Hello,

We supply motion units to builders of small painting machines, who set them into their own booths. They need a compact explosion-proof painting robot arm with six axes and a small automatic spray gun, for parts such as brake discs. We would take 300 a year.

The arm must carry 5 kg at the tool flange, gun included, with the load's centre up to 100 mm ahead of the flange and 50 mm off its axis. Design for 100 N at the flange. Reach is 704 mm to the wrist centre. We want at least 300°/s on the three main axes and 400°/s on the wrist axes. With the gun fitted, the waist must turn 150° each way, the forearm roll 170°, the gun tilt 100° and the flange turn 300°. It should repeat within ±0.05 mm.

Complete with gun it may weigh 45 kg, and its foot must fit a level plinth of 320 by 300 mm. Connections may overhang.

It works in zone 1 (IEC 60079), in solvent vapour and overspray, and is wiped down with thinner. It runs two shifts, so drive parts that wear quickly must be changeable on site.

The tool face is ISO 9409-1-31.5-4-M5. Our cabinet outside the booth has 200 V servo amplifiers and intrinsically safe inputs. It sends a 19 mm power cable and a 7 mm signal cable. Clean dry air at 2 bar comes in an 8 mm tube; apart from the gun you may use 60 l/min. The gun gets trigger air, atomising air and paint in three 6 mm hoses.

We aim to pay €14,000 per arm, without the cabinet.

We understand that you have your own machining, sheet metal, welding and assembly, and regular suppliers for castings, forgings, extrusions, mouldings, gears, heat treatment, coatings and electronics.

Regards

# The design

**1. What 5 kg at 704 mm asks of each axis**

J2 stands 75 mm ahead of the waist axis. The upper arm is 300 mm long. The forearm line lies 75 mm above J3, and the wrist centre 320 mm along it. Stretched out, that gives 75 + 300 + √(320² + 75²) = 704 mm.

I estimate 17 kg of arm beyond J2, centred 0.32 m out. The load's centre is at most 0.816 m from J2.

| Axis | Load, N m | Rated / peak, N m | Motor |
|---|---|---|---|
| J1 waist | acceleration only | 80 / 178 | 400 W |
| J2 shoulder | 17 × 9.81 × 0.32 + 5 × 9.81 × 0.816 = 93 | 110 / 178 | 600 W |
| J3 elbow | about 40 | 50 / 96 | 300 W |
| J4 roll | 5 × 9.81 × 0.187 + 0.5 = 9.7 | 14 / 42 | 100 W |
| J5 bend | 9.7 | 14 / 29 | 100 W |
| J6 flange | 5 × 9.81 × 0.05 = 2.5 | 9 / 23 | 100 W |

Lifting 93 N m at 300°/s takes 93 × 5.24 = 487 W before losses, hence 600 W at J2. Short lifts at full stretch may draw on its peak rating. About J1 the stretched arm has roughly 7.9 kg m², so 178 N m brings it to 300°/s in about 0.23 s. The static tilting moment on J1's bearing is about 110 N m; the unit is ordered for 258.

**2. Keeping vapour away from the motors**

Flameproof housings would have to hold an explosion inside. At about 0.8 MPa, one 178 × 101 mm side panel would see 14 kN. I purge the arm instead. The housings stand at 0.8 kPa, or 2.2 kPa if the regulator fails, which is 40 N on that panel. So 3 mm sheet, six M4 screws and a sponge gasket are enough.

A 1.5 mm restrictor sets the flow: 3 bar absolute through 1.77 mm² at a coefficient of 0.85 passes 53 l/min. One tube takes the air to the far end of the forearm and a branch takes it to the J3 belt's room. It sweeps back to a relief valve in the connection box. A pressure switch opens below 50 Pa. Only intrinsically safe contacts lie outside the purge.

**3. Motors beside their axes, not on them**

A 150 mm motor behind the J2 reducer would reach 240 mm from the middle. Laid across the turret and joined by a belt, it leaves the turret 224 mm wide over its covers. The other axes follow the same scheme. The J2, J3 and J5 belts run under the right covers; the harness and the J6 belt run under the left ones.

**4. Reducers without backlash**

A planetary gearbox with 3 arcmin of play moves the wrist centre 0.6 mm at 704 mm, against the 0.05 mm asked. I use strain wave units with crossed roller bearings, 80:1 on J1, J2, J3 and J5 and 50:1 on J4 and J6. J2, J3 and J5 sit in forks, with the reducer in the right cheek and a ball bearing on a hollow hub in the left. No shoulder of the hub touches its bearing; the inner ring is bonded where it settles, so only the reducer locates the link along its axis.

**5. A short wrist**

A J6 motor in the wrist would move the flange out by its 80 mm length. J5 would then carry about 14 N m, all of its rating. So the motor stays in the forearm. It drives a belt, a cross shaft on the J5 axis and a pair of mitre gears. The gears' play is divided by the 50:1 unit behind them. The controller corrects for the turn that J5 adds.

**6. Cables inside, paint outside**

The harness rises through the hollow J1 unit, the left hubs of J2 and J3 and the hollow J4 unit. Clips in every link from the box to the forearm give each of J1 to J4 its own slack. J3 is the tightest: laid in at mid-range, it twists 129° over 0.36 m, or 358°/m, and the cables are rated for 360. Laid in 1° off the middle it would exceed that, so its loop must be lengthened or J3's travel cut before release.

Hoses inside would look tidier, but a leak would fill the purged rooms with paint or disturb their pressure. The gun's three hoses therefore run along the left side, with loops at the joints.

**7. Stops that bend**

A runaway waist carries ½ × 7.9 × 6.1² = 147 J. A soft steel blade on the base takes this by bending, and is replaced afterwards. J2 has a ring that flattens and a bar that bends; J3 has a post. Their forces, 9 to 12 kN, are estimates to be tested.

**8. What the price decides**

The upper arm fills 126 × 150 × 422 mm, a 21.5 kg block of aluminium. The finished link with its drive weighs about 7.6 kg, so milling from solid would turn over 13 kg into chips. A pressure die cannot form these closed rooms, and each €30,000 of tooling would add €100 to every arm in the first year. Sand castings in A356 with one core each, milled at their seats, suit 300 a year.

J1 and J2 share a reducer and its pulley, J1 and J3 a motor plate, and the three wrist axes a motor.

**Making**

- Sand cast and milled: connection box, base, turret, upper arm, elbow and forearm, heat-treated. The seven covers are cast too.
- Milled: wrist body, hose block, gun plate and bracket, stop block.
- Turned: hubs, reducer pulleys, sleeves, nose ring, tool flange, cross shaft, buffer post. The hubs are hard anodised, as seals run on them.
- Laser cut: panels, connector plate, lids, motor plates, hose bracket, J2 stops, gaskets, and the chassis, which is then bent.
- Bought: motors with brakes and absolute encoders, reducers, antistatic belts, small pulleys, mitre gears, bearings, fluoroelastomer seals, glands, purge fittings, battery and gun. The encoder board is made by an electronics supplier.

**Assembly and service**

1. Build each motor with its plate and pulley on the bench.
2. Fit J1 into the base and set the base on the box's two dowels.
3. Screw the turret to J1 through its top opening, then close that.
4. Hold the upper arm between the cheeks, insert the reducer from the right, then bearing, seal and hub from the left. Repeat for the elbow.
5. Add J4, forearm, wrist, cross shaft and tool flange.
6. Tension the belts on their slotted plates; thread, clip and plug in the harness; then fit encoder board, battery and relief valve through the box's openings.
7. Close the covers, test for leaks, zero the axes by their engraved marks, and fit gun and hoses.

**Check against the request**

- Payload 5 kg: met on rated torque at full stretch, with estimated link masses. The 100 N load on the structure: to be tested.
- Reach 704 mm: met.
- Speed: set to 350, 350 and 400°/s, then 450, 450 and 720°/s, but not yet shown. For 400°/s the J5 motor must turn at 400 / 6 × 80 = 5,333 rpm, and the motors' specification still lacks a top speed, which must be added for every axis. Repeated fast lifts at full stretch are to be tested.
- Travel: met by the axes, with waist ±170°, roll ±190°, flange ±360° and tilt ±112°. The bare wrist tilts ±120°; the gun plate's overhang costs 8°. Whether the outer hoses' loops follow the whole waist and roll travel is to be tested.
- Repeatability ±0.05 mm: to be tested.
- Mass 45 kg: the budget is 36.2 kg, but my sum by links, with the box, is 40.7 kg. Both lie below the limit, but the larger by under a tenth and on estimates, so this isn't settled: the masses must be summed piece by piece from the model, and the first arm must be weighed.
- Plinth: met, with an underside of 279 × 256 mm.
- Zone 1: to be tested and certified.
- Thinner: missed with ketones or esters, which many thinners contain, as the fluoroelastomer seals and gaskets swell in them; with other thinners to be tested. Unless yours is free of both, before release the seals must get PTFE lips and the gaskets be of expanded PTFE. Still to be worked out are the screws that squeeze this firmer sheet, as each upper arm cover has only four and none at its round end, and whether the reducer housings that three of the seals run on are hard enough for PTFE lips.
- Purge air: met by calculation, 53 l/min.
- Tool face, cables, air tube and hoses: met. The purge switches need one more cable, to your intrinsically safe inputs.
- Quick-wearing drive parts, which are the belts, changeable on site: met for J2, J3, J5 and J6, whose belts slide on under the covers. The J1 and J4 belts encircle the harness, which must be unplugged first; the reach to the J1 belt inside the base is to be tested. The brakes sit in the motors, so with its J2 or J3 belt off the arm can drop on the fitter. The service manual therefore has the wrist slung or propped before either belt is slackened, which at full stretch takes 93 / (0.704 − 0.075) = 148 N. With the J4 or J5 belt off the gun can swing down, so it must be held as well.
- Price: not costed; suppliers' quotes must first be set against the €14,000. Sand casting, laser-cut plates and shared drives serve it.

The change of seals and gaskets is not yet in the model: it still has fluoroelastomer ones.

Two weak spots remain. The elbow casting may keep small shrinkage voids on its right side, so the first ones are X-rayed; if voids show, the feeding rib there must grow. The outer hoses collect overspray and need a changeable sleeve, which isn't in the model yet. Their loop at the base stands about 340 mm out to the left; please tell us whether your booths have that room.

design.py (build123d, millimetres) builds the pieces and their assembly, and ends with product, the parts list, where each made piece names the folder of its shop programs. Its other words: bodies: what moves as one, the first standing still; joins: how the copies of a body hold; joints: a tree, each at 0 in the pose drawn; couples: gears, screws, belts and cables; cables: drawn only; order: each copy with the way it comes from, and how far; show: about six seconds of the product at work; stands: false if it is held, hung or bolted down; mounted: what a wall, door or bench holds; yearly: how many are made in a year; spec: the ratings, loads, sizes and flows of such a product; drives: what moves each axis; tools: tool points with their payload. Part 1 of 5:

FILE: design.py
"""Six-axis purged painting robot, 5 kg, 704 mm reach, on its connection box and with a spray gun.

Every link is drawn in a frame of its own: x forward, z up, y along the shoulder, elbow and wrist axes.
The belts of J2, J3 and J5 run under the right covers (-y), the harness and the J6 belt under the left ones.
The gun's air and paint hoses run outside the purged housings, along the left side.
"""

import math
from collections import defaultdict
from functools import cache
from typing import NamedTuple

from build123d import *


# ---------------------------------------------------------------- axes and pose
SHOULDER_X, SHOULDER_Z = 75, 330  # J2 from the J1 axis and from the foot's underside
UPPER_ARM = 300  # J2 to J3
ELBOW_Z = 75  # J3 to the J4 line
FOREARM = 320  # J3 to the wrist centre
FLANGE_X = 80  # wrist centre to the tool flange
POSE = {"J1": 0, "J2": 36, "J3": -35, "J4": 0, "J5": 88, "J6": 35}
TRAVEL = {"J1": (-170, 170), "J2": (-60, 140), "J3": (-190, 68), "J4": (-190, 190), "J5": (-120, 120), "J6": (-360, 360)}

# ---------------------------------------------------------------- shop sizes
WALL = 6  # cast housings
STOCK = 2.5  # left on cast faces that are machined
SKIM = 1.5  # left on cast floors that are only spot-faced
DRAFT = 1.5  # cast walls lean from the middle plane
PRINT = 22  # length of a core print
FEED = 14  # ribs inside a casting, through which its heavy places draw metal as they freeze
LEAD_IN = 0.5  # chamfer of every bore and spigot
PLAY = 0.02  # off a spigot that centres
PRESS = 0.015  # interference of a bearing's seat
FLOAT = 0.1  # off a hub's pilot: its bearing centres it before the screws are tightened
GASKET, GASKET_GAP = 1.5, 1  # self-adhesive sponge sheet, and as squeezed by a third
LAND = {3: 5.2, 4: 6.5}  # bare ring round each screw hole of a cast cover: it locates the gasket, sets its squeeze and earths the cover
SCREW_EDGE, REBATE, LAP = 5, 8, 13  # from a flat cover's edge to its screws, to the rebate that takes its gasket, and to the opening
MARK_DEPTH = 1  # V grooves that line up across each joint at its zero
THIN_PLATE, THICK_PLATE, HEAVY_PLATE, SLAB_PLATE = 3.04, 4.76, 6.35, 12.7
PITCH = {2.5: 0.45, 3: 0.5, 4: 0.7, 5: 0.8, 6: 1, 8: 1.25, 10: 1.5}
CLEAR = {3: 3.4, 4: 4.5, 5: 5.5, 6: 6.6, 8: 9, 10: 11}
HEAD = {3: 5.5, 4: 7, 5: 8.5, 6: 10, 8: 13, 10: 16}
HEX_KEY = {3: 2.5, 4: 3, 5: 4, 6: 5, 8: 6, 10: 8}
WASHER = {3: (3.2, 7, 0.5), 4: (4.3, 9, 0.8), 5: (5.3, 10, 1), 10: (10.5, 20, 2)}
KEYWAY = {14: (5, 3, 2.3), 8: (2, 1.2, 1)}  # DIN 6885, by shaft: width, depth in the shaft, depth in the hub
FRONT, REAR, LEFT, RIGHT, UP, DOWN = (1, 0, 0), (-1, 0, 0), (0, 1, 0), (0, -1, 0), (0, 0, 1), (0, 0, -1)
ON_END = (Align.CENTER, Align.CENTER, Align.MIN)


class Holes(NamedTuple):
    """Like holes: their mouths, the way that they open, and "drill", "tap", "blind" (tapped), "ream" or "sink" (flat-bottomed)."""
    at: list
    way: tuple
    d: float
    depth: float
    kind: str = "drill"
    pitch: float = 0


class Seat(NamedTuple):
    """A stepped bore: its mouth, the way that it opens, and (diameter, depth from the mouth) of each step."""
    at: tuple
    way: tuple
    steps: list


class Pad(NamedTuple):
    """A milled flat: its middle, the way that it faces, its sizes and the radius of its corners."""
    at: tuple
    way: tuple
    length: float
    width: float
    corner: float = 7


class Mark(NamedTuple):
    """An engraved zero mark: its ends, and the way that its surface faces."""
    start: tuple
    end: tuple
    way: tuple


def facing(at, way):
    """The plane through at that looks along way."""
    return Plane(at, x_dir=(0, 1, 0) if abs(Vector(way).X) > 0.01 else (1, 0, 0), z_dir=way)


def bolt_circle(at, way, d, n, start=0):
    return [tuple(facing(at, way).from_local_coords(Vector(d / 2, 0).rotate(Axis.Z, start + 360 * k / n))) for k in range(n)]


def across(points, y):
    """Points (x, z) of a side view, at y."""
    return [(x, y, z) for x, z in points]


def grid(xs, ys, zs):
    return [(x, y, z) for x in xs for y in ys for z in zs]


def rounded_box(x0, x1, y0, y1, r):
    return [(x0 + r, y0 + r, r), (x1 - r, y0 + r, r), (x1 - r, y1 - r, r), (x0 + r, y1 - r, r)]


def inset_box(limits, inset, r):
    x0, x1, y0, y1 = limits
    return rounded_box(x0 + inset, x1 - inset, y0 + inset, y1 - inset, r)


def halves(size):
    return -size / 2, size / 2


def rebate(at, way, limits):
    """The recess for the gasket of a flat cover whose middle lies at at. The cover itself bears on bare metal, which earths it."""
    x0, x1, y0, y1 = limits
    return Pad(tuple(Vector(at) - Vector(way) * GASKET_GAP), way, x1 - x0 - 2 * REBATE, y1 - y0 - 2 * REBATE)


def normals(circles):
    """Outward normal of the tangent that leaves each circle (x, y, r), going anticlockwise; r < 0 is a hollow corner."""
    turns = [math.atan2(b[1] - a[1], b[0] - a[0]) - math.acos((a[2] - b[2]) / math.dist(a[:2], b[:2])) for a, b in zip(circles, circles[1:] + circles[:1])]
    return [Vector(math.cos(t), math.sin(t)) for t in turns]


def outline(circles, inset=0.0, least=4.0):
    """The face inside those circles and their tangents, drawn in by inset; no corner then gets tighter than least."""
    ways, arcs = normals(circles), []
    for (x, y, r), before, after in zip(circles, ways[-1:] + ways, ways):
        centre, radius = Vector(x, y), r - inset
        if r > 0 and inset > 0 and radius < least:
            centre, radius = centre - (before + after) * ((least - radius) / (1 + before.dot(after))), least
        half = math.atan2(before.cross(after).Z, before.dot(after)) % math.copysign(2 * math.pi, r) / 2
        arcs.append([centre + way * radius for way in (before, before.rotate(Axis.Z, math.degrees(half)), after)])
    return Face(Wire([edge for arc, then in zip(arcs, arcs[1:] + arcs[:1]) for edge in (Edge.make_three_point_arc(*arc), Edge.make_line(arc[2], then[0]))]))


def on_rim(circles, inset, spots):
    """For each spot, the nearest point that lies inset from the outline."""
    rim = outline(circles, inset).outer_wire()
    return [(round(p.X, 1), round(p.Y, 1)) for p in (rim.closest_points(Vector(*spot))[0] for spot in spots)]


def belt_span(pitch, teeth, n1, n2):
    """Distance between two pulleys that a belt of so many teeth gives."""
    r1, r2, span = n1 * pitch / (2 * math.pi), n2 * pitch / (2 * math.pi), pitch * teeth / 2
    for _ in range(20):
        a = math.asin((r1 - r2) / span)
        span = (pitch * teeth - r1 * (math.pi + 2 * a) - r2 * (math.pi - 2 * a)) / (2 * math.cos(a))
    return span


# ---------------------------------------------------------------- bought drive units
class Reducer(NamedTuple):
    """A closed strain wave unit with crossed roller output bearing. z = 0 is the flange's input side; the output looks up."""
    od: float  # flange
    flange: float
    pcd: float
    screws: int
    thread: int
    body: float
    depth: float  # body below the flange
    out_z: float
    out_d: float
    out_pcd: float
    out_screws: int
    out_thread: int
    in_d: float
    in_z: float  # input end below the flange
    bore: float = 0  # hollow units
    in_pcd: float = 0
    stub: float = 0  # solid inputs: the keyed end, up to its shoulder
    spacer: float = 0  # between that shoulder and the wheel


UNIT_25 = Reducer(110, 8, 100, 8, 5, 90, 8.5, 34, 76, 57, 12, 5, 42, 14.5, 29, 35.5)
UNIT_20 = Reducer(92, 7, 82, 8, 4, 70, 4, 34, 60, 46, 12, 4, 14, 18, stub=13)
UNIT_17 = Reducer(82, 7, 73, 8, 4, 64, 28.5, 21, 54, 38, 8, 4, 32, 35.5, 19, 25.5)
UNIT_17_FLAT = Reducer(62, 4, 56, 10, 3, 50, 0, 25, 40, 24, 6, 4, 8, 8.5, stub=8)
UNIT_14 = Reducer(60, 4, 53.5, 6, 3, 45, 15, 25, 38, 29, 12, 3, 8, 38, stub=13, spacer=2)
OUTPUT_PROUD, PILOT = 3, 2.5  # an output stands so far out of its housing, and so far in its link
RATIO = {"J1": 80, "J2": 80, "J3": 80, "J4": 50, "J5": 80, "J6": 50}


class Motor(NamedTuple):
    """An AC servo motor with brake and absolute encoder. z = 0 is its face; the shaft points up."""
    frame: float
    length: float
    pilot: float
    pcd: float
    thread: int
    screws: int
    shaft: float
    shaft_length: float
    stub: float  # the keyed end, up to its shoulder
    flange: float
    brake: float
    encoder: float
    axial: bool = False  # its plugs go into the end of the encoder's cap

    @property
    def belt_z(self):
        return self.shaft_length - self.stub / 2


MOTOR_600 = Motor(60, 150, 50, 70, 5, 4, 14, 38, 19, 7, 32, 22, True)
MOTOR_400 = Motor(60, 122, 50, 70, 5, 4, 14, 38, 19, 7, 32, 22)
MOTOR_300 = Motor(60, 112, 50, 70, 5, 4, 14, 25, 13, 7, 32, 22, True)
MOTOR_100 = Motor(40, 80, 30, 46, 4, 2, 8, 14, 8, 6, 20, 16)
SHOULDER = 3  # a shaft is so much thicker behind its keyed end
KEY_LENGTH, GEAR_KEY = {15: 16, 9: 12, 6: 8}, 8  # for a pulley, by the belt's width, and for a mitre gear
RUNNING = 0.06  # between the turning and the standing part of a unit
PLUGS = {"Power plug": (7, 10, 8), "Encoder plug": (-7, 8, 7)}  # place across the encoder's cap, width, height
PLUG_IN, PLUG_OUT = 4, 9


class Belt(NamedTuple):
    """A round-tooth belt, with the teeth of the motor's and of the driven pulley."""
    pitch: int
    width: int
    teeth: int
    small: int
    large: int

    @property
    def span(self):
        return belt_span(self.pitch, self.teeth, self.small, self.large)

    @property
    def pulley_length(self):
        return self.width + 4 * PULLEY_FLANGE[self.pitch]


BELTS = {"J1": Belt(5, 15, 72, 30, 34), "J2": Belt(5, 15, 90, 30, 34), "J3": Belt(5, 9, 102, 30, 30),
         "J4": Belt(3, 6, 65, 30, 44), "J5": Belt(3, 6, 94, 24, 24), "J6": Belt(3, 6, 134, 24, 24)}
PULLEY_FLANGE = {5: 1, 3: 0.5}  # its thickness, and its room from the belt
# HTD 5M and 3M: back and land from the pitch line, half a tooth's outline, and the pulley's groove that takes it (diameter, depth, radius at the tips)
HTD = {5: (1.168, 0.572, [(0.58, 1.942), (1.069, 1.608), (1.436, 0.969), (1.6, 0)], (3.2, 2.16, 0.48)),
       3: (0.799, 0.381, [(0.354, 1.148), (0.653, 0.944), (0.877, 0.553), (1, 0)], (1.9, 1.28, 0.3))}


class Pulley(NamedTuple):
    """A pulley that is screwed to a hollow input shaft. z = 0 lies on the shaft's end; the belt runs at belt_z."""
    unit: Reducer
    belt: Belt
    belt_z: float
    low: float
    socket: float = 5
    web: float = 4


PULLEY_25 = Pulley(UNIT_25, BELTS["J1"], -6, -14.5)
PULLEY_17 = Pulley(UNIT_17, BELTS["J4"], -0.5, -4.5, socket=6.5)
MITRE_TEETH, MITRE_MODULE, MITRE_FACE, MITRE_BACK, MITRE_HUB = 20, 1, 4.3, 20, 16  # back: from the apex to the hub's end


class Hub(NamedTuple):
    """The hollow stub that carries a link's far side. z = 0 seats in the cheek; the journal points down."""
    flange: float
    thick: float
    pcd: float
    screws: int
    thread: int
    pilot: float
    pilot_length: float
    seal: tuple  # shaft, outside, width
    bearing: tuple
    face: float  # the link's side lies so far down
    bore: float

    @property
    def shoulder(self):
        return self.face + self.seal[2] + 1

    @property
    def end(self):
        return self.shoulder + self.bearing[2]


SHOULDER_HUB = Hub(104, 5, 94, 6, 4, 84, 10, (65, 80, 7), (60, 78, 10), 12.5, 50)
ELBOW_HUB = Hub(90, 4, 80, 4, 4, 70, 8, (55, 68, 7), (50, 65, 7), 11, 42)
WRIST_HUB = Hub(58, 3, 49, 4, 3, 40, 6, (28, 38, 5), (25, 37, 7), 7, 16)
CROSS_BEARING = (8, 16, 5)
WAIST_SEAL, SHOULDER_SEAL, ELBOW_SEAL, ROLL_SEAL, WRIST_SEAL = (100, 120, 12), (90, 105, 7), (70, 80, 7), (70, 85, 7), (50, 62, 5)
WEAR_WALL, WAIST_WEAR, ROLL_WEAR = 0.28, 16, 12  # hard sleeves on the two cast spigots that a seal runs on: wall and lengths
SLEEVE_FLANGE = 2
WAIST_SLEEVE = (25, 28, 48, 70)  # bore, outside, flange, length
ROLL_SLEEVE = (16, 18, 31, 66)


def output_seat(unit, at, way, seal, depth, wall, hole):
    """Where a link takes a reducer's nose: bores for the seal, the housing and the output, then the wall that is screwed on."""
    return Seat(at, way, [(seal[1], seal[2] + LEAD_IN), (unit.body + 2, depth - PILOT), (unit.out_d, depth), (hole, depth + wall)])


def support_seat(hub, at, lip):
    """Where a link takes seal and bearing on its left side; the lip stops the outer ring only."""
    return Seat(at, LEFT, [(hub.seal[1], hub.seal[2] + LEAD_IN), (hub.bearing[1] - PRESS, hub.end - hub.face), (hub.bearing[1] - 4.5, hub.end - hub.face + lip)])


def flange_taps(unit, at, way, depth):
    return Holes(bolt_circle(at, way, unit.pcd, unit.screws), way, unit.thread, depth, "tap")


def hub_taps(hub, at):
    return Holes(bolt_circle(at, LEFT, hub.pcd, hub.screws, 180 / hub.screws), LEFT, hub.thread, hub.pilot_length, "tap")


def output_holes(unit, at, way, wall):
    return Holes(bolt_circle(at, way, unit.out_pcd, unit.out_screws), way, CLEAR[unit.out_thread], wall)


class Cover(NamedTuple):
    """A cast side cover. z = 0 is its rim, x and y are the link's x and z."""
    rim: list
    height: float
    wall: float
    edge: float
    screws: list
    thread: int
    lug: float  # under a screw's head
    draft: float = 6
    gap: float = GASKET_GAP  # height of its lands

    @property
    def notch(self):
        return HEAD[self.thread] / 2 + 2


# ---------------------------------------------------------------- connection box; z = 0 is the face that the foot stands on
BOX_H = 130
BOX_X, BOX_HALF, BOX_TOP, BOX_SIDE = (-168, 106), 94, 10, 8.5
BOX_FOOT_HALF, BOX_FOOT = 128, 14  # anchor flange
BOX_NOSE_X, BOX_NOSE_HALF, BOX_NOSE_Z = -182, 58, -120  # the rear boss that carries the connector plate
PANEL_X, PANEL_Z = (-119, 59), (-113, -12)
PANEL_Y = BOX_HALF - SKIM
PANEL_MIDDLE = (sum(PANEL_X) / 2, sum(PANEL_Z) / 2)
PANEL_SIZE = (PANEL_X[1] - PANEL_X[0], PANEL_Z[1] - PANEL_Z[0])
PANEL_SCREWS = [(x, z) for x in (PANEL_X[0] + SCREW_EDGE, PANEL_MIDDLE[0], PANEL_X[1] - SCREW_EDGE) for z in (PANEL_Z[0] + SCREW_EDGE, PANEL_Z[1] - SCREW_EDGE)]
PURGE_PORT, GAUGE_PORT = (-87, -55), (-49, -36)  # the two fittings in the right panel: clean air in, and the booth's pressure for the switch
# The purge runs all the time. The inlet's restrictor passes 53 Nl/min from 2 bar, and 124 if the regulator fails at 6: the housings then stand at 0.8 and at 2.2 kPa
PURGE_BAR, RESTRICTOR, PURGE_TUBE, BRANCH_TUBE = 2, 1.5, 6, 4  # the branch takes a quarter of the air to the J3 belt's room
TEE, TEE_OUTLETS = (16, 24, 12), {PURGE_TUBE: -5, BRANCH_TUBE: 6}  # plugged into the inlet from inside
SWITCH_AT, SWITCH, SWITCH_SCREWS, SWITCH_NOZZLE = (2, PANEL_MIDDLE[1]), (58, 30), (-34, 34), (39, 18)  # 50 Pa on its diaphragm of 50 give 98 mN
PORT_THREAD = (12, 1)
REAR_Y, REAR_Z = halves(2 * BOX_NOSE_HALF), (BOX_NOSE_Z + 1, -3)  # the connector plate
REAR_SCREWS = [(y, z) for y in halves(2 * (BOX_NOSE_HALF - SCREW_EDGE)) for z in (REAR_Z[0] + 8, sum(REAR_Z) / 2, REAR_Z[1] - 8)]
GLANDS = {"power": (-10, -82, 32, 19), "signal": (29, -90, 20, 7)}  # y, z, thread and cable: no contact lies outside the purge but the intrinsically safe ones
INTERLOCK_PORT = (-60, -88)  # in the right panel: the purge switches' intrinsically safe pins lie over 50 from all others (IEC 60079-11)
HOSE_BRACKET_X, HOSE_BRACKET_Z = (68, 145), (-101, -23)  # on the left wall, reaching past the front
HOSE_BRACKET_SCREWS, GUN_PORTS = [(83, -45), (83, -85)], [(130, z) for z in (-38, -62, -86)]  # trigger air, atomising air, paint
EARTH_PORT = (-170, -36, -25)  # on an ear in the rear opening
PORT_PLAY = 0.3  # of a fitting in its plain hole
LOCK_NUTS = {12: (15, 4, 1), 20: (25, 4, 1.5), 32: (36, 5, 1.5), 40: (46, 5, 1.5)}  # by thread: across flats, height, pitch
STANDOFF = (4.2, 12, 5)  # M3, blind, so that no thread passes through a panel: barrel, length, thread
# The chassis hangs from two lugs in the floor window. Its web carries board and battery behind the left panel, and the harness's first clip; its rear flange the power connector
CHASSIS_T, CHASSIS_Y, CHASSIS_X, CHASSIS_Z, CHASSIS_SCREWS = 2.28, 34, (-96, 50), (-96, -8), [(-63, 48), (22, 48)]
CHASSIS_REAR, CHASSIS_FLANGE, CHASSIS_EDGE, POWER_THREAD = -98, 25, 8, 40  # where the rear bend begins, half the flange's height, from a screw to the edge
BEND_K = 0.38  # the bends' inner radius is one thickness
FLOOR_WINDOW = (-136, 56, -58, 58, 20)  # from the box into the base
FLOOR_GASKET = 10  # its width
FOOT_BOLTS = [(x, y) for x in (-137, 85) for y in (-79, 79)]
FOOT_DOWELS = [(82, 40), (-151, -40)]
DOWEL = (6, 14)
VENT_AT, VENT_HEAD, VENT_THREAD, VENT_BORE = (-172, 33), (19, 18), (12, 1, 26), 9  # a hollow screw; its corners turn 2.5 clear of the foot
VALVE_Z, VALVE_NECK, VALVE_SEAT = REAR_Z[1] - LAP, (16, 10), 20  # the vent holds the relief valve under the roof of the rear opening: 0.5 kPa lift 16 g off its seat
VALVE_CASE = ((-9, 35), (-23, 11), (-43, -VALVE_NECK[1]))
BOX_PANEL_PADS = [Pad((PANEL_MIDDLE[0], way[1] * PANEL_Y, PANEL_MIDDLE[1]), way, PANEL_SIZE[0] + 2, PANEL_SIZE[1] + 2) for way in (RIGHT, LEFT)]
BOX_PANEL_REBATES = [rebate(pad.at, pad.way, PANEL_X + PANEL_Z) for pad in BOX_PANEL_PADS]
BOX_PANEL_TAPS = [Holes(across(PANEL_SCREWS, way[1] * PANEL_Y), way, 4, 9, "blind") for way in (RIGHT, LEFT)]
BOX_BRACKET_PAD = Pad((HOSE_BRACKET_X[0] + 26, PANEL_Y, sum(HOSE_BRACKET_Z) / 2), LEFT, 54, HOSE_BRACKET_Z[1] - HOSE_BRACKET_Z[0] + 2)
BOX_BRACKET_TAPS = Holes(across(HOSE_BRACKET_SCREWS, PANEL_Y), LEFT, 5, 9, "blind")
BOX_GASKET_PAD = Pad((sum(FLOOR_WINDOW[:2]) / 2, 0, -GASKET_GAP), UP, FLOOR_WINDOW[1] - FLOOR_WINDOW[0] + 2 * FLOOR_GASKET + 1, 2 * (FLOOR_WINDOW[3] + FLOOR_GASKET) + 1, FLOOR_WINDOW[4] + FLOOR_GASKET)
BOX_FOOT_TAPS = Holes([(*p, 0) for p in FOOT_BOLTS], UP, 10, 21, "blind")
BOX_DOWEL_HOLES = Holes([(*p, 0) for p in FOOT_DOWELS], UP, DOWEL[0], DOWEL[1] / 2, "ream")
BOX_VENT_HOLE = Holes([(*VENT_AT, 0)], UP, VENT_THREAD[0] + PORT_PLAY, -VALVE_Z)
BOX_VALVE_PAD = Pad((VENT_AT[0] + 12, VENT_AT[1], VALVE_Z - 5), REAR, VALVE_NECK[0] + 7, 10, 3.4)  # milled from the rear: its upper wall is the valve's seat
BOX_CHASSIS_TAPS = Holes([(*p, -GASKET_GAP) for p in CHASSIS_SCREWS], UP, 4, BOX_TOP + 1, "tap")
BOX_REAR_REBATE = rebate((BOX_NOSE_X, 0, sum(REAR_Z) / 2), REAR, REAR_Y + REAR_Z)
BOX_REAR_TAPS = Holes([(BOX_NOSE_X, *p) for p in REAR_SCREWS], REAR, 4, 9, "blind")
BOX_EARTH_SEAT, BOX_EARTH_TAP = Holes([tuple(Vector(EARTH_PORT) + (0, 3, -3))], REAR, 20, 0, "sink"), Holes([EARTH_PORT], REAR, 4, 8, "blind")
BOX_ANCHOR_HOLES = Holes(grid((BOX_X[0] + 22, BOX_X[1] - 22), (12 - BOX_FOOT_HALF, BOX_FOOT_HALF - 12), [-BOX_H]), DOWN, CLEAR[10], BOX_FOOT + 2)
# four DIN 580 M8 eyebolts take a sling, with the arm folded to J2 = -50 and J3 = 60 degrees
BOX_EYE_SEATS = Holes(grid((-100, 50), (13 - BOX_FOOT_HALF, BOX_FOOT_HALF - 13), [BOX_FOOT - BOX_H - 1]), UP, 21, 0, "sink")
BOX_EYE_TAPS = Holes([(x, y, -BOX_H) for x, y, _ in BOX_EYE_SEATS.at], DOWN, 8, BOX_FOOT + 1, "tap")
BOARD, BOARD_HOLES = (100, 56, 1.6), [(x, y) for x in (-45, 45) for y in (-23, 23)]
BOARD_AT = (-4, -58.5)
BOARD_SOCKETS = [(-30 + 12 * k, 15) for k in range(6)]  # one for each encoder
BOARD_CABINET, BOARD_CELLS = (16, -16), [(-32, -16), (-22, -16)]  # a fresh battery is plugged in before the old one is drawn
PACK_AT, PACK = (-77, BOARD_AT[1]), (38, 44, 20)  # potted backup battery beside the board
PACK_SCREWS, PACK_EAR = (-26, 26), (12, 61, 2)

# ---------------------------------------------------------------- base
FOOT_X, FOOT_HALF, FOOT_H = (-157, 100), 92, 15
RELIEF_X, RELIEF_Y, RELIEF_H = (-112, 59), 80, 5  # under the foot's long sides
DRUM_R, DRUM_H = 90, 161
TAIL_X, TAIL_HALF, TAIL_H, TAIL_BLEND = -151, 65, 133, 30  # the motor's box behind the drum
TAIL_PLATE_Y, TAIL_PLATE_Z = halves(2 * TAIL_HALF), (FOOT_H + 4, TAIL_H)
TAIL_SCREWS = [(y, z) for y in (-58, 58) for z in (TAIL_PLATE_Z[0] + 7, TAIL_PLATE_Z[1] - 7)]
J1_SEAT_Z, J1_DECK = 117, 10
J1_OUT_Z = J1_SEAT_Z + UNIT_25.out_z
J1_BELT_Z = J1_SEAT_Z - UNIT_25.in_z + PULLEY_25.belt_z
J1_MOTOR = (-BELTS["J1"].span, 0, J1_BELT_Z - MOTOR_400.belt_z)
BIG_PLATE, BIG_PLATE_SLOTS = (64, 92, 40), [(x, y) for x in (-11, 11) for y in (-39, 39)]  # length, width, length of its ears
SLOT_TRAVEL, PLATE_ROOM = 4, 1  # for tensioning a belt, and round a motor plate at both ends of that
# The J1 stop is met at 171.6 degrees. A runaway with the payload (147 J) bends its blade by 47 degrees at 12 kN, and the block is then renewed
STOP_BLOCK, STOP_BLADE = (34, 56, 8), (8, 33, 3)  # its foot; thickness, top and root radius of its blade
STOP_X, STOP_R, STOP_SUNK, STOP_CORNER = -110, 103, 5, 8  # its foot is keyed into the tail's roof
STOP_PIN, STOP_EAR, STOP_SLEEVE = (12, 36), (28, 31, 12), (22, 12, 11.7)  # pin, its ear on the turret (width, height, nose), and its buffer with a tight bore
STOP_SCREWS = (-20, 20)
EARTH_AT = grid([-122], halves(84), [TAIL_H - 0.5])  # bonding screws on the tail's roof, for the booth's strap and for the paint line's
BASE_SEAT = Seat((0, 0, DRUM_H), UP, [(WAIST_SEAL[1], WAIST_SEAL[2] + LEAD_IN), (UNIT_25.od + 2, DRUM_H - J1_SEAT_Z), (UNIT_25.body, DRUM_H - J1_SEAT_Z + J1_DECK)])
BASE_UNIT_TAPS = flange_taps(UNIT_25, (0, 0, J1_SEAT_Z), UP, J1_DECK)
BASE_BOLT_SEATS = Holes([(*p, FOOT_H - 1) for p in FOOT_BOLTS], UP, 22, 0, "sink")
BASE_BOLT_HOLES = Holes([(*p, 0) for p in FOOT_BOLTS], DOWN, CLEAR[10], FOOT_H)
BASE_DOWEL_HOLE = Holes([(*FOOT_DOWELS[0], 0)], DOWN, DOWEL[0], DOWEL[1] / 2 + 1, "ream")
# the rear dowel stands in a slot that points at the front one, so it only clocks the base, and their distance may scatter
DOWEL_SLOT = [(x, 0, DOWEL[0] / 2) for x in halves(2)]
DOWEL_SLOT_FLOOR = Plane((*FOOT_DOWELS[1], BASE_DOWEL_HOLE.depth), x_dir=Vector(FOOT_DOWELS[0]) - Vector(FOOT_DOWELS[1]), z_dir=DOWN)
BASE_RELIEFS = [Pad((sum(RELIEF_X) / 2, s * (RELIEF_Y + 13), RELIEF_H), DOWN, RELIEF_X[1] - RELIEF_X[0], 26) for s in (-1, 1)]
BASE_MOTOR_PAD = Pad((J1_MOTOR[0], 0, J1_MOTOR[2] + HEAVY_PLATE), DOWN, 62, BIG_PLATE[1] + 2)
BASE_MOTOR_TAPS = Holes([(J1_MOTOR[0] + x, y, J1_MOTOR[2] + HEAVY_PLATE) for x, y in BIG_PLATE_SLOTS], DOWN, 4, 9, "tap")
BASE_TAIL_REBATE = rebate((TAIL_X, 0, sum(TAIL_PLATE_Z) / 2), REAR, TAIL_PLATE_Y + TAIL_PLATE_Z)
BASE_TAIL_TAPS = Holes([(TAIL_X, *p) for p in TAIL_SCREWS], REAR, 4, 9, "blind")
BASE_STOP_PAD = Pad((STOP_X, 0, TAIL_H - STOP_SUNK), UP, STOP_BLOCK[0] + 0.2, STOP_BLOCK[1] + 0.2, STOP_CORNER - 0.5)
BASE_STOP_TAPS = Holes([(STOP_X, y, BASE_STOP_PAD.at[2]) for y in STOP_SCREWS], UP, 6, 12, "blind")
BASE_EARTH_SEAT = Holes(EARTH_AT, UP, 12, 0, "sink")
BASE_EARTH_TAP = Holes(EARTH_AT, UP, 5, 9, "blind")
BASE_MARK = Mark((0, DRUM_R - 4, DRUM_H), (0, DRUM_R + 1, DRUM_H), UP)

# ---------------------------------------------------------------- turret, in the base's frame
TURRET_Z, SADDLE_Z, TURRET_R = DRUM_H + 2, 260, (88, 82)
TURRET_GAP, TURRET_SEAT_Y, TURRET_HALF = 58, 68, 89  # a cheek's inner side, its seats and its rim
CHEEK_R = 67
TURRET_SIDE = [(-56, 198, 14), (45, 206, 22), (SHOULDER_X, SHOULDER_Z, CHEEK_R), (-50, 240, 20)]
TURRET_SCREWS = on_rim(TURRET_SIDE, 5, [(-64, 238), (-60, 192), (52, 190), (101, 256), (137, 328), (117, 376), (53, 388), (4, 334)])
TURRET_COVER = Cover(TURRET_SIDE, 22, 4, 4, TURRET_SCREWS, 4, 13)
TURRET_FORK = [(-100, SADDLE_Z + STOCK + 11.5, 10), (34, SADDLE_Z + STOCK - 13.5, -15), (111, 178, 10), (150, 230, 10), (SHOULDER_X, SHOULDER_Z, CHEEK_R + PRINT)]
TURRET_HUB_Z, TURRET_FLOOR = 141, 8
LID_X, LID_Y, LID_CUT = (-60, 46), halves(92), 5  # its front edge is cut back for the upper arm
LID_SCREWS = [(x, y) for x in (LID_X[0] + 9, 8) for y in (LID_Y[0] + SCREW_EDGE, LID_Y[1] - SCREW_EDGE)]  # all four lie behind the upper arm's root
J2_MOTOR_Z, J2_TRAVEL = 222, 7  # between floor and saddle the motor slides level, which gives the belt 2.3 each way
MOTOR_ROOM = 2  # between a motor at the end of its slots and the cast wall
J2_MOTOR = (SHOULDER_X - math.sqrt(BELTS["J2"].span ** 2 - (SHOULDER_Z - J2_MOTOR_Z) ** 2), -TURRET_SEAT_Y, J2_MOTOR_Z)
J2_PLATE = [(-24, -24, 6), (51, -24, 6), (51, 43, 6), (8, 43, 6), (-24, 24, 6)]  # about the motor's axis
J2_PLATE_SLOTS = [(47, -20), (47, 41), (14, 41)]
J2_OUT_Y = TURRET_SEAT_Y + UNIT_25.flange - UNIT_25.out_z
TURRET_WAIST_SEAT = Seat((0, 0, TURRET_HUB_Z), DOWN, [(UNIT_25.body + 2, J1_OUT_Z - PILOT - TURRET_HUB_Z), (UNIT_25.out_d, J1_OUT_Z - TURRET_HUB_Z),
                                                      (WAIST_SLEEVE[2], J1_OUT_Z + SLEEVE_FLANGE + 0.1 - TURRET_HUB_Z), (42, J1_OUT_Z + TURRET_FLOOR - TURRET_HUB_Z)])
TURRET_WAIST_HOLES = output_holes(UNIT_25, (0, 0, J1_OUT_Z), DOWN, TURRET_FLOOR)
TURRET_WAIST_BACK = Holes([(0, 0, J1_OUT_Z + TURRET_FLOOR)], UP, 68, 0, "sink")
TURRET_STOP_HOLE = Holes([(STOP_R, 0, TURRET_Z)], DOWN, STOP_PIN[0] - 0.02, STOP_EAR[1] + 2, "ream")
TURRET_SEATS = [Seat((SHOULDER_X, way[1] * TURRET_HALF, SHOULDER_Z), way, [(UNIT_25.od + 2, TURRET_HALF - TURRET_SEAT_Y), (d, TURRET_HALF - TURRET_GAP)])
                for way, d in ((RIGHT, UNIT_25.body), (LEFT, SHOULDER_HUB.pilot))]
TURRET_UNIT_TAPS = flange_taps(UNIT_25, (SHOULDER_X, -TURRET_SEAT_Y, SHOULDER_Z), RIGHT, TURRET_SEAT_Y - TURRET_GAP)
TURRET_HUB_TAPS = hub_taps(SHOULDER_HUB, (SHOULDER_X, TURRET_SEAT_Y, SHOULDER_Z))
TURRET_RIM_TAPS = [Holes(across(TURRET_SCREWS, way[1] * TURRET_HALF), way, 4, 9, "blind") for way in (RIGHT, LEFT)]
TURRET_MOTOR_TAPS = Holes([(J2_MOTOR[0] + x, -TURRET_SEAT_Y, J2_MOTOR_Z + z) for x, z in J2_PLATE_SLOTS], RIGHT, 4, 8, "blind")
TURRET_LID_PAD = Pad((sum(LID_X) / 2, 0, SADDLE_Z), UP, LID_X[1] - LID_X[0] + 2, LID_Y[1] - LID_Y[0] + 2)
TURRET_LID_REBATE = rebate(TURRET_LID_PAD.at, UP, LID_X + LID_Y)
TURRET_LID_TAPS = Holes([(*p, SADDLE_Z) for p in LID_SCREWS], UP, 4, 9, "blind")
TURRET_WAIST_MARK = Mark((0, TURRET_R[0] - 4, TURRET_Z), (0, TURRET_R[0] + 1, TURRET_Z), DOWN)
TURRET_CHEEK_MARK = Mark(*((SHOULDER_X, y, SHOULDER_Z + CHEEK_R + 0.5) for y in (TURRET_GAP - 1, TURRET_GAP + 8)), UP)

# ---------------------------------------------------------------- upper arm; the origin is J2, z runs to J3
ARM_BODY, ARM_GAP, ARM_SEAT_Y, ARM_HALF = 55.5, 56.5, 64.5, 75  # half widths: between the turret's cheeks, of its own fork, to the seats, to the rims
ARM_R = (61, 57)  # about J2 and J3
FORK_Z = 160  # the floor of the fork, which falls toward its rear edge to leave the J3 buffer its stroke


def on_flank(side, z, r):
    """The circle at height z that touches the arm's front (1) or back (-1) from inside."""
    lean = (ARM_R[0] - ARM_R[1]) / UPPER_ARM
    return side * (ARM_R[0] - r - lean * z) / math.sqrt(1 - lean * lean), z, r


ARM_ROOT = [(0, 0, ARM_R[0]), on_flank(1, 130, 12), on_flank(-1, 130, 12)]
ARM_SIDE = [on_flank(-1, 94, 9), (-20, 106, 26), (18, 108, 26), on_flank(1, 113, 16), (0, UPPER_ARM, ARM_R[1])]
ARM_SCREWS = on_rim(ARM_SIDE, 5, [(-53, 90), (54, 111), (51, 187), (-52, 155)])
ARM_COVER = Cover(ARM_SIDE, 22, 4, 5, ARM_SCREWS, 4, 8, gap=2)  # a gasket twice as thick keeps its squeeze at the round end, which has no screw
ARM_FORK = [(-72, FORK_Z - 17, 8), (-48, FORK_Z - 18, -13), (-18, FORK_Z - 12, -13), (48, FORK_Z - 12, -13), (72, FORK_Z - 10, 8), (0, UPPER_ARM, ARM_R[1] + PRINT)]
ARM_WALL = 7  # screwed to the J2 output
J3_MOTOR = (0, -ARM_SEAT_Y, UPPER_ARM - BELTS["J3"].span)
J3_SLIDE = (J3_MOTOR[2] - SLOT_TRAVEL / 2, J3_MOTOR[2] + 1)  # 2 to tension the belt, 1 to slacken it
J3_OUT_Y = ARM_SEAT_Y + UNIT_20.flange - UNIT_20.out_z
ARM_DRIVE_SEAT = output_seat(UNIT_25, (0, -ARM_BODY, 0), RIGHT, SHOULDER_SEAL, ARM_BODY - J2_OUT_Y, ARM_WALL, 42)
ARM_DRIVE_HOLES = output_holes(UNIT_25, (0, -J2_OUT_Y, 0), RIGHT, ARM_WALL)
ARM_DRIVE_BACK = Holes([(0, ARM_WALL - J2_OUT_Y, 0)], LEFT, 68, 0, "sink")
ARM_SUPPORT_SEAT = support_seat(SHOULDER_HUB, (0, ARM_BODY, 0), 4)
ARM_SEATS = [Seat((0, way[1] * ARM_HALF, UPPER_ARM), way, [(UNIT_20.od + 1.5, ARM_HALF - ARM_SEAT_Y), (d, ARM_HALF - ARM_GAP)]) for way, d in ((RIGHT, UNIT_20.body), (LEFT, ELBOW_HUB.pilot))]
ARM_UNIT_TAPS = flange_taps(UNIT_20, (0, -ARM_SEAT_Y, UPPER_ARM), RIGHT, ARM_SEAT_Y - ARM_GAP)
ARM_HUB_TAPS = hub_taps(ELBOW_HUB, (0, ARM_SEAT_Y, UPPER_ARM))
ARM_RIM_TAPS = [Holes(across(ARM_SCREWS, way[1] * ARM_HALF), way, 4, 8, "blind") for way in (RIGHT, LEFT)]
ARM_MOTOR_TAPS = Holes([(y, -ARM_SEAT_Y, J3_MOTOR[2] + x) for x, y in BIG_PLATE_SLOTS], RIGHT, 4, ARM_SEAT_Y - ARM_GAP, "tap")
J3_FLANGE_DEPTH = MOTOR_300.flange + MOTOR_300.thread + PLATE_ROOM  # milled past the motor's flange and the heads of its screws, so that both slide clear of the cast wall
ARM_FLANGE_PAD = Pad((0, J3_FLANGE_DEPTH - ARM_SEAT_Y, sum(J3_SLIDE) / 2), RIGHT, MOTOR_300.frame + PLATE_ROOM, MOTOR_300.frame + PLATE_ROOM + J3_SLIDE[1] - J3_SLIDE[0], 5.5)
# Both J2 stops are soft steel and stand 1.5 clear at the ends of the range; the castings would meet at -69 and at 146 degrees. A runaway with the payload (94 J)
# flattens the ring on the right cheek by 8 at 12 kN, or bends the bar on the arm by 10 at 9 kN against the turret's ear, and that piece is then renewed
RING, RING_NECK, RING_ANGLE, RING_LEVER = (24, 15), (11, 2.5), -61.5, 63  # outside and bore; width and root radius of its neck; where the arm's back meets it
RING_SCREWS, RING_LUG = [(-29, 276.5), (6, 279)], 7.5
TURRET_RING_HOLES = [Holes(across(RING_SCREWS, -TURRET_SEAT_Y), RIGHT, *size) for size in ((HEAD[8] + 1, 0, "sink"), (CLEAR[8], TURRET_SEAT_Y - TURRET_GAP))]
STOP_BAR, STOP_BAR_AT, STOP_BAR_SCREWS = (116, 20), (52, 0, 132), halves(96)
RECESS_X, RECESS_HALF, RECESS_Z = 39, 40, (96, 122)  # the arm's front gives way behind the bar: its floor, its half width, and the ramp that leads to it
ARM_BAR_PAD = Pad(STOP_BAR_AT, FRONT, STOP_BAR[0] + 2, STOP_BAR[1] + 2)
ARM_BAR_TAPS = Holes(grid(STOP_BAR_AT[:1], STOP_BAR_SCREWS, STOP_BAR_AT[2:]), FRONT, 6, 11, "blind")
ARM_ROOT_MARK = Mark((0, ARM_BODY, CHEEK_R - 4), (0, ARM_BODY, CHEEK_R + 6), LEFT)
ARM_CHEEK_MARK = Mark(*((0, y, UPPER_ARM + ARM_R[1] + 0.3) for y in (ARM_GAP - 1, ARM_GAP + 8)), UP)

# ---------------------------------------------------------------- elbow; the origin is J3
ELBOW_HALF, ELBOW_R, ELBOW_FRONT, ELBOW_REAR, ELBOW_EDGE = 53.5, 50, 94, -76, 7
NECK_HALF = 48  # half height of the elbow's front and of the forearm
SEAM_ANGLE, SEAM_OFFSET = 48.5, 46  # the cover's seam: its slope, and its distance from J3
SEAM = Plane(Vector(0, 0, SEAM_OFFSET).rotate(Axis.Y, -SEAM_ANGLE), x_dir=Vector(FRONT).rotate(Axis.Y, -SEAM_ANGLE), z_dir=Vector(UP).rotate(Axis.Y, -SEAM_ANGLE))
SEAM_X = (-60, 122)  # the cover's ends along it
SEAM_SCREWS = [(x, s * y) for x, y in ((SEAM_X[0] + 8, 45), (39, 47.5), (SEAM_X[1] - 8, 45)) for s in (-1, 1)]
HOOD_LUG, HOOD_WALL, HOOD_DRAFT = 6, 4, 3
HOOD_SIDE = [(ELBOW_REAR + 10, -40, 10), (80, 117, 10), (18, 107, 20), (ELBOW_REAR + 9, 70, 9)]
ELBOW_SIDE = [(0, 0, ELBOW_R), (63, ELBOW_Z - NECK_HALF - 12, -12), (115, ELBOW_Z - NECK_HALF + 10, 10), (115, ELBOW_Z + NECK_HALF - 10, 10),
              (ELBOW_REAR + 10, ELBOW_Z + NECK_HALF - 10, 10), (ELBOW_REAR + 10, -17, 10)]
ELBOW_WALL = 7  # screwed to the J3 output
J4_SEAT_X, J4_DECK = 62, 8
J4_OUT_X = J4_SEAT_X + UNIT_17.out_z
J4_BELT_X = J4_SEAT_X - UNIT_17.in_z + PULLEY_17.belt_z
J4_MOTOR_Y = -5
J4_MOTOR = (J4_BELT_X - MOTOR_100.belt_z, J4_MOTOR_Y, ELBOW_Z - math.sqrt(BELTS["J4"].span ** 2 - J4_MOTOR_Y ** 2))
J4_PLATE_SLOTS = [(y, z) for y in (-34, 34) for z in (66, 82)]
ELBOW_DRIVE_SEAT = output_seat(UNIT_20, (0, -ELBOW_HALF, 0), RIGHT, ELBOW_SEAL, ELBOW_HALF - J3_OUT_Y, ELBOW_WALL, 34)
ELBOW_DRIVE_HOLES = output_holes(UNIT_20, (0, -J3_OUT_Y, 0), RIGHT, ELBOW_WALL)
ELBOW_DRIVE_BACK = Holes([(0, ELBOW_WALL - J3_OUT_Y, 0)], LEFT, 55, 0, "sink")
ELBOW_SUPPORT_SEAT = support_seat(ELBOW_HUB, (0, ELBOW_HALF, 0), 3.5)
ELBOW_ROLL_SEAT = Seat((ELBOW_FRONT, 0, ELBOW_Z), FRONT, [(ROLL_SEAL[1], ROLL_SEAL[2] + LEAD_IN), (UNIT_17.od + 1, ELBOW_FRONT - J4_SEAT_X), (UNIT_17.body, ELBOW_FRONT - J4_SEAT_X + J4_DECK)])
ELBOW_UNIT_TAPS = flange_taps(UNIT_17, (J4_SEAT_X, 0, ELBOW_Z), FRONT, J4_DECK + 1)
ELBOW_MOTOR_PAD = Pad((J4_MOTOR[0] + THICK_PLATE, 0, 74), REAR, 82, 40)
ELBOW_MOTOR_TAPS = Holes([(ELBOW_MOTOR_PAD.at[0], *p) for p in J4_PLATE_SLOTS], REAR, 4, 8, "tap")
ELBOW_SEAM_TAPS = Holes([tuple(SEAM.from_local_coords(p)) for p in SEAM_SCREWS], tuple(SEAM.z_dir), 4, 9, "blind")
# The left cheek meets the J3 buffer at 69 and at -191 degrees. Its post is soft and stands on a wide collar: a runaway (31 J) bends it at 10 kN, and its seat bears 18
BUFFER, BUFFER_AT = (26, 16, 11.7), (81.5, ELBOW_HALF - 2.5, 45)  # the sleeve, with a tight bore, and the sunk seat of its post
POST, POST_COLLAR, POST_NECK, POST_HEX, POST_THREAD = (12, 21), (24, 4.5), (10.5, 2), (10, 5), (12, 1, 11)
ELBOW_BUFFER_PAD = Pad(tuple(Vector(BUFFER_AT) + Vector(FRONT) * BUFFER[0] / 2), LEFT, 2 * BUFFER[0], BUFFER[0], POST_COLLAR[0] / 2)  # it runs out at the front
ELBOW_BUFFER_TAP = Holes([BUFFER_AT], LEFT, POST_THREAD[0], POST_THREAD[2] + 1, "blind", POST_THREAD[1])
ELBOW_FEED = ((58, 40), (36, 22))  # on the right wall, from the neck to the ring round J3
ELBOW_SIDE_MARK = Mark((0, ELBOW_HALF, ARM_R[1] - 3), (0, ELBOW_HALF, ARM_R[1] + 7), LEFT)
ELBOW_ROLL_MARK = Mark(*((ELBOW_FRONT, 0, ELBOW_Z + NECK_HALF + z) for z in (-2.5, 2.5)), FRONT)

# ---------------------------------------------------------------- forearm; the origin lies on the J4 line, over J3
FORE_X, FORE_GAP, FORE_SEAT_Y, FORE_HALF, WRIST_R = ELBOW_FRONT + 2, 36, 42, 49, 40
FORE_FORK_X, FORE_WALL = 248, 8
FORE_SIDE = [(FORE_X + 6, 6 - NECK_HALF, 6), (195, 200 - NECK_HALF, 200), (FOREARM, 0, WRIST_R), (195, NECK_HALF - 200, 200), (FORE_X + 6, NECK_HALF - 6, 6)]
FORE_SCREWS = on_rim(FORE_SIDE, 4.2, [(x, s * z) for x, z in ((FORE_X + 5, 43), (204, 44), (268, 39), (330, 33)) for s in (-1, 1)] + [(FOREARM + WRIST_R, 0)])
FORE_COVER = Cover(FORE_SIDE, 10.5, 3.5, 2.5, FORE_SCREWS, 3, 5, 12)
FORE_FORK = [(FORE_FORK_X - 8, -60, 8), (FOREARM, 0, WRIST_R + PRINT), (FORE_FORK_X - 8, 60, 8), (FORE_FORK_X - 13, 33, -12), (FORE_FORK_X - 13, -33, -12)]
FORE_HUB_X = J4_OUT_X - PILOT
FORE_ROOM, FORE_BELT_Y = 35, 50.5  # half width of the motors' room, and the plane of each belt
FORE_MOTOR_Y = FORE_BELT_Y - MOTOR_100.belt_z
J5_MOTOR, J6_MOTOR = (FOREARM - BELTS["J5"].span, -FORE_MOTOR_Y, 0), (FOREARM - BELTS["J6"].span, FORE_MOTOR_Y, 0)
J5_OUT_Y = FORE_SEAT_Y + UNIT_17_FLAT.flange - UNIT_17_FLAT.out_z
SMALL_PLATE, SMALL_PLATE_SLOTS = (44, 70), [(x, y) for x in (-12, 12) for y in (-30, 30)]
END_CAP = (47, 7)  # shuts the way in for the driver
HOSE_BLOCK, HOSE_BLOCK_AT = (50, 34, 21), (196, 0, NECK_HALF + 0.5)
HOSE_PORTS, HOSE_SCREWS = [(-16, 0), (16, 0)], [(0, -11), (0, 11)]
HOSE_FEED_Z, HOSE_THREAD = 9, (10, 1)  # each of its two air ways is fed from the left side
FORE_ROLL_SEAT = Seat((FORE_HUB_X, 0, 0), REAR, [(UNIT_17.out_d, PILOT), (ROLL_SLEEVE[2], PILOT + SLEEVE_FLANGE + 0.05), (28, PILOT + FORE_WALL)])
FORE_ROLL_HOLES = output_holes(UNIT_17, (J4_OUT_X, 0, 0), REAR, FORE_WALL)
FORE_ROLL_BACK = Holes([(J4_OUT_X + FORE_WALL, 0, 0)], FRONT, 46, 0, "sink")
FORE_CAP_SEAT = Seat((FORE_FORK_X, 0, 0), FRONT, [(END_CAP[0], END_CAP[1] + LEAD_IN), (END_CAP[0] - 1.5, 10)])
FORE_SEATS = [Seat((FOREARM, way[1] * FORE_HALF, 0), way, [(UNIT_17_FLAT.od + 0.5, FORE_HALF - FORE_SEAT_Y), (d, FORE_HALF - FORE_GAP)]) for way, d in ((RIGHT, UNIT_17_FLAT.body), (LEFT, WRIST_HUB.pilot))]
FORE_UNIT_TAPS = flange_taps(UNIT_17_FLAT, (FOREARM, -FORE_SEAT_Y, 0), RIGHT, FORE_SEAT_Y - FORE_GAP)
FORE_HUB_TAPS = hub_taps(WRIST_HUB, (FOREARM, FORE_SEAT_Y, 0))
FORE_RIM_TAPS = [Holes(across(FORE_SCREWS, way[1] * FORE_HALF), way, 3, 7, "blind") for way in (RIGHT, LEFT)]
FORE_MOTOR_PADS = [Pad(at, way, SMALL_PLATE[0] + SLOT_TRAVEL + 4, SMALL_PLATE[1] + 3) for at, way in ((J5_MOTOR, RIGHT), (J6_MOTOR, LEFT))]
FORE_MOTOR_TAPS = [Holes([(at[0] + x, at[1], z) for x, z in SMALL_PLATE_SLOTS], way, 3, FORE_MOTOR_Y - FORE_ROOM, "tap") for at, way in ((J5_MOTOR, RIGHT), (J6_MOTOR, LEFT))]
FORE_HOSE_PAD = Pad(HOSE_BLOCK_AT, UP, HOSE_BLOCK[0] + 12, HOSE_BLOCK[1] + 12)
FORE_HOSE_TAPS = Holes([(HOSE_BLOCK_AT[0] + x, y, HOSE_BLOCK_AT[2]) for x, y in HOSE_SCREWS], UP, 4, 8, "blind")
FORE_JAWS = Pad((FOREARM - 8, 0, -NECK_HALF), UP, 2 * (FOREARM - FORE_FORK_X - 12), 2 * FORE_GAP, 8.5)  # the fork is milled to size where the wrist swings
FORE_ROLL_MARK = Mark(*((FORE_X, 0, NECK_HALF + z) for z in (-2.5, 2.5)), REAR)
FORE_CHEEK_MARK = Mark(*((FOREARM, y, WRIST_R + 0.3) for y in (FORE_GAP - 1, FORE_GAP + 7)), UP)

# ---------------------------------------------------------------- wrist; the origin is the wrist centre, x runs to the flange
WRIST_HALF, WRIST_BARREL, WRIST_NECK_X, WRIST_WALL = 35, 35, 36, 5
NOSE_D, NOSE_END = 69, 75
J6_SEAT_X = 47
J6_OUT_X = J6_SEAT_X + UNIT_14.out_z
# ISO 9409-1-31.5-4-M5: pilot, recess, bolt circle, thread, dowel
TOOL_PILOT, TOOL_RECESS, TOOL_PCD, TOOL_THREAD, TOOL_DOWEL = 40, (20, 4), 31.5, 5, 5
FLANGE_COLLAR, FLANGE_SCREWS = 44, (75, 105, 165, 195, 255, 285)
WRIST_DRIVE_SEAT = output_seat(UNIT_17_FLAT, (0, -WRIST_HALF, 0), RIGHT, WRIST_SEAL, WRIST_HALF - J5_OUT_Y, WRIST_WALL, 14)

WRIST_DRIVE_HOLES = output_holes(UNIT_17_FLAT, (0, -J5_OUT_Y, 0), RIGHT, WRIST_WALL)
WRIST_SUPPORT_SEAT = support_seat(WRIST_HUB, (0, WRIST_HALF, 0), WRIST_HALF + J5_OUT_Y - WRIST_WALL - WRIST_HUB.end + WRIST_HUB.face)
WRIST_NOSE_SEAT = Seat((J6_SEAT_X, 0, 0), FRONT, [(UNIT_14.body, UNIT_14.depth + 1), (26, J6_SEAT_X - 8)])
WRIST_UNIT_TAPS = flange_taps(UNIT_14, (J6_SEAT_X, 0, 0), FRONT, 8)._replace(kind="blind")
WRIST_GREASE_TAP = Holes([(MITRE_TEETH * MITRE_MODULE / 2, 8, WRIST_BARREL)], UP, 8, WRIST_BARREL - 10, "tap", 1)  # over the mesh, to see and to grease it
WRIST_MARK = Mark((0, WRIST_HALF - 8, WRIST_BARREL), (0, WRIST_HALF + 1, WRIST_BARREL), UP)
CROSS_SHAFT = (9, FORE_BELT_Y + 4, 10)  # its ends along y, and its collar
CROSS_BEARINGS_Y = (FORE_SEAT_Y - WRIST_HUB.end, FORE_SEAT_Y + WRIST_HUB.thick - 2 - CROSS_BEARING[2])
# spacers between the inner rings and the wheels; those behind the mitre gears are graded to set the backlash
SPACER_D, MESH_SPACER, PULLEY_SPACER = 10.5, UNIT_14.spacer, FORE_BELT_Y - BELTS["J6"].pulley_length / 2 - CROSS_BEARINGS_Y[1] - CROSS_BEARING[2]

# ---------------------------------------------------------------- gun; the origin is the flange's face, z runs to the nozzle
GUN_PLATE_X, GUN_PLATE_HALF, GUN_PLATE_Z = (-34, 59), 24, (-3, 12)  # with this holder the controller keeps J5 within 112 degrees
GUN_BRACKET_X, GUN_BRACKET_HALF, GUN_BRACKET_Z = (-32, -20), 17, (GUN_PLATE_Z[1], 88)
GUN_BRACKET_SCREWS = (-9, 9)
GUN_BODY, GUN_Z, GUN_TIP = (40, 36), (20, 75), 124
GUN_SCREWS = (35, 62)
GUN_AIR_PORTS, GUN_PAINT_PORT, GUN_PAINT_ANGLE = (28, 54), 83, 60
GUN_NECK, GUN_CAP_Z, GUN_HORNS = 30, 104, 146
HOSE, HOSE_BORE, FITTING_H = 6, 4, 19  # 2 m of it pass 270 Nl/min from 6 bar to the gun's 3

# ---------------------------------------------------------------- harness
CLIP_BAND, CLIP_WALL, CLIP_TAB, CLIP_REACH = 12, 1.5, 2, 7


class Clip(NamedTuple):
    """A P-clip: the straight that it holds, how far along that, its bore, the way that its seat faces, the side of its tab, and from the bore to the screw."""
    run: tuple
    share: float
    bore: float
    way: tuple = LEFT
    hand: int = 1
    reach: float = CLIP_REACH


# Every link grips the bundle in a clip that it fills. Between two clips lies the slack of one axis alone, and no lead leaves for a motor before its link's clip
BOX_RUN = tuple((x, CHASSIS_Y - 12, -108) for x in (20, 86))
TURRET_RUN = ((36, 90, 215), (SHOULDER_X, 90, SHOULDER_Z))
ARM_RUN = ((-25, 79, 132), (-12, 79, 200))
ELBOW_RUN = tuple(tuple(SEAM.from_local_coords((x, 24.5, 9.5))) for x in (-25, 76))
FORE_RUN, FORE_TOP_RUN, FORE_RIB = ((224, 27, -31), (116, 27, -31)), ((116, 28, 32), (201, 28, 32)), (179, 191)  # both clips sit on a rib in the left window
BRANCH_RUN, BRANCH_HOLE = ((-40, -77.5, 160), (-40, -77.5, 320)), (-50.5, J3_MOTOR[2])
BOX_CLIP, TURRET_CLIP, ARM_CLIP = Clip(BOX_RUN, 0.3, 21, RIGHT), Clip(TURRET_RUN, 0.33, 21), Clip(ARM_RUN, 0.5, 18)
ELBOW_CLIP, BRANCH_CLIP = Clip(ELBOW_RUN, 0.45, 16, tuple(SEAM.z_dir)), Clip(BRANCH_RUN, 0.5, BRANCH_TUBE, RIGHT, -1)
FORE_CLIPS = [Clip(run, (sum(FORE_RIB) / 2 - run[0][0]) / (run[1][0] - run[0][0]), bore, RIGHT, -1, reach) for run, bore, reach in ((FORE_RUN, 13, CLIP_REACH), (FORE_TOP_RUN, 11, 9))]
ARM_BRANCH_HOLE = Holes(across([BRANCH_HOLE], -ARM_SEAT_Y - 2 * STOCK), RIGHT, BRANCH_TUBE + 1, ARM_SEAT_Y + 2 * STOCK - ARM_BODY + WALL)
FORE_PLUG_NOTCH = (J5_MOTOR[0] - 18, J5_MOTOR[0] + 18, 0, 36, 6)  # in the left wall, to draw the J5 motor's plugs
POST_R, POST_H, HOSE_BUNDLE = 7, 9, 13  # bosses on the left covers, and the clips on them that hold the gun's three hoses


def hose_run(half, cover, start, end):
    """The hoses' straight over a left cover."""
    return across([start, end], half + cover.gap + cover.height + POST_H + CLIP_WALL + HOSE_BUNDLE / 2)


HOSE_RUNS = {"turret": hose_run(TURRET_HALF, TURRET_COVER, (SHOULDER_X, 210), (SHOULDER_X, 300)), "arm": hose_run(ARM_HALF, ARM_COVER, (10, 100), (10, 280)),
             "forearm": hose_run(FORE_HALF, FORE_COVER, (110, -20), (180, 10))}
HOSE_CLIPS = {name: [Clip(HOSE_RUNS[name], share, HOSE_BUNDLE) for share in shares] for name, shares in (("turret", [0.5]), ("arm", [0.2, 0.7]), ("forearm", [0.5]))}


def clip_plane(clip):
    """Where a clip's tab is screwed down; x points from the screw to the bundle."""
    a, b, way = Vector(clip.run[0]), Vector(clip.run[1]), Vector(clip.way)
    side = (b - a).cross(way).normalized() * clip.hand
    return Plane(a + (b - a) * clip.share - way * (clip.bore / 2 + CLIP_WALL) - side * (clip.bore / 2 + clip.reach), x_dir=side, z_dir=way)


def clip_holes(clip):
    at = [tuple(clip_plane(clip).origin)]
    return [Holes(at, clip.way, 20, 0, "sink"), Holes(at, clip.way, 4, 7, "blind")]


FORE_CLIP_TAPS = Holes([(at.X, FORE_SEAT_Y + SKIM, at.Z) for at in (clip_plane(clip).origin for clip in FORE_CLIPS)], LEFT, 4, FORE_SEAT_Y + SKIM - FORE_ROOM, "tap")


# ================================================================ features that several pieces use
def turned(points):
    """The solid that a profile (r, z) sweeps about z."""
    with BuildPart() as solid:
        revolve(Plane.XZ * Face(Wire.make_polygon(points)), Axis.Z)
    return solid.part


def drafted(face, plane, height, draft=DRAFT, edge=0):
    """A face raised from a plane with draft, its far edge rounded."""
    with BuildPart() as solid:
        extrude(plane * face, amount=height, taper=draft)
        if edge:
            fillet(solid.faces().sort_by(Axis(plane.origin, plane.z_dir))[-1].edges(), edge)
    return solid.part


def slab(circles, half, edge=0, inset=0.0, level=None):
    """A side view made half wide to each side, drafted from the parting y = 0; it has its stated size at y = level."""
    grown = (half if level is None else level) * math.tan(math.radians(DRAFT))
    with BuildPart() as solid:
        add(drafted(outline(circles, inset - grown, edge + half * math.tan(math.radians(DRAFT)) + 1), Plane.XZ, half, edge=edge))
        mirror(about=Plane.XZ)
    return solid.part


def scalloped(circles, inset, spots, r):
    """An outline drawn in by inset, that gives way to a blended boss at each spot."""
    with BuildSketch() as face:
        add(outline(circles, inset))
        with Locations(*spots):
            Circle(r, mode=Mode.SUBTRACT)
    return Face(face.face().outer_wire().offset_2d(-3).offset_2d(3))


def boss(at, way, r, height, edge=2):
    """A drafted round boss."""
    return drafted(Face(Wire.make_circle(r)), facing(at, way), height, 3, edge)


def output_cone(at, root, tip):
    """Inside a link, what ties the wall on a reducer's output to the ring round its seal; root and tip are (radius, depth)."""
    return facing(at, LEFT).location * turned([(0, root[1]), root, tip, (0, tip[1])])


def feed_rib(start, end, y):
    """A rib between two points (x, z) of a side view, and between two limits across the link."""
    return drafted(outline([(*start, FEED / 2), (*end, FEED / 2)]), Plane.XZ.offset(-y[1]), y[1] - y[0], 0, 0)


def backing(*patterns):
    """Bosses that keep blind threads from breaking through a wall."""
    return [boss(Vector(at) - Vector(holes.way) * 2, -Vector(holes.way), holes.d + 1.5, holes.depth + 3 * PITCH[holes.d] + 1) for holes in patterns for at in holes.at]
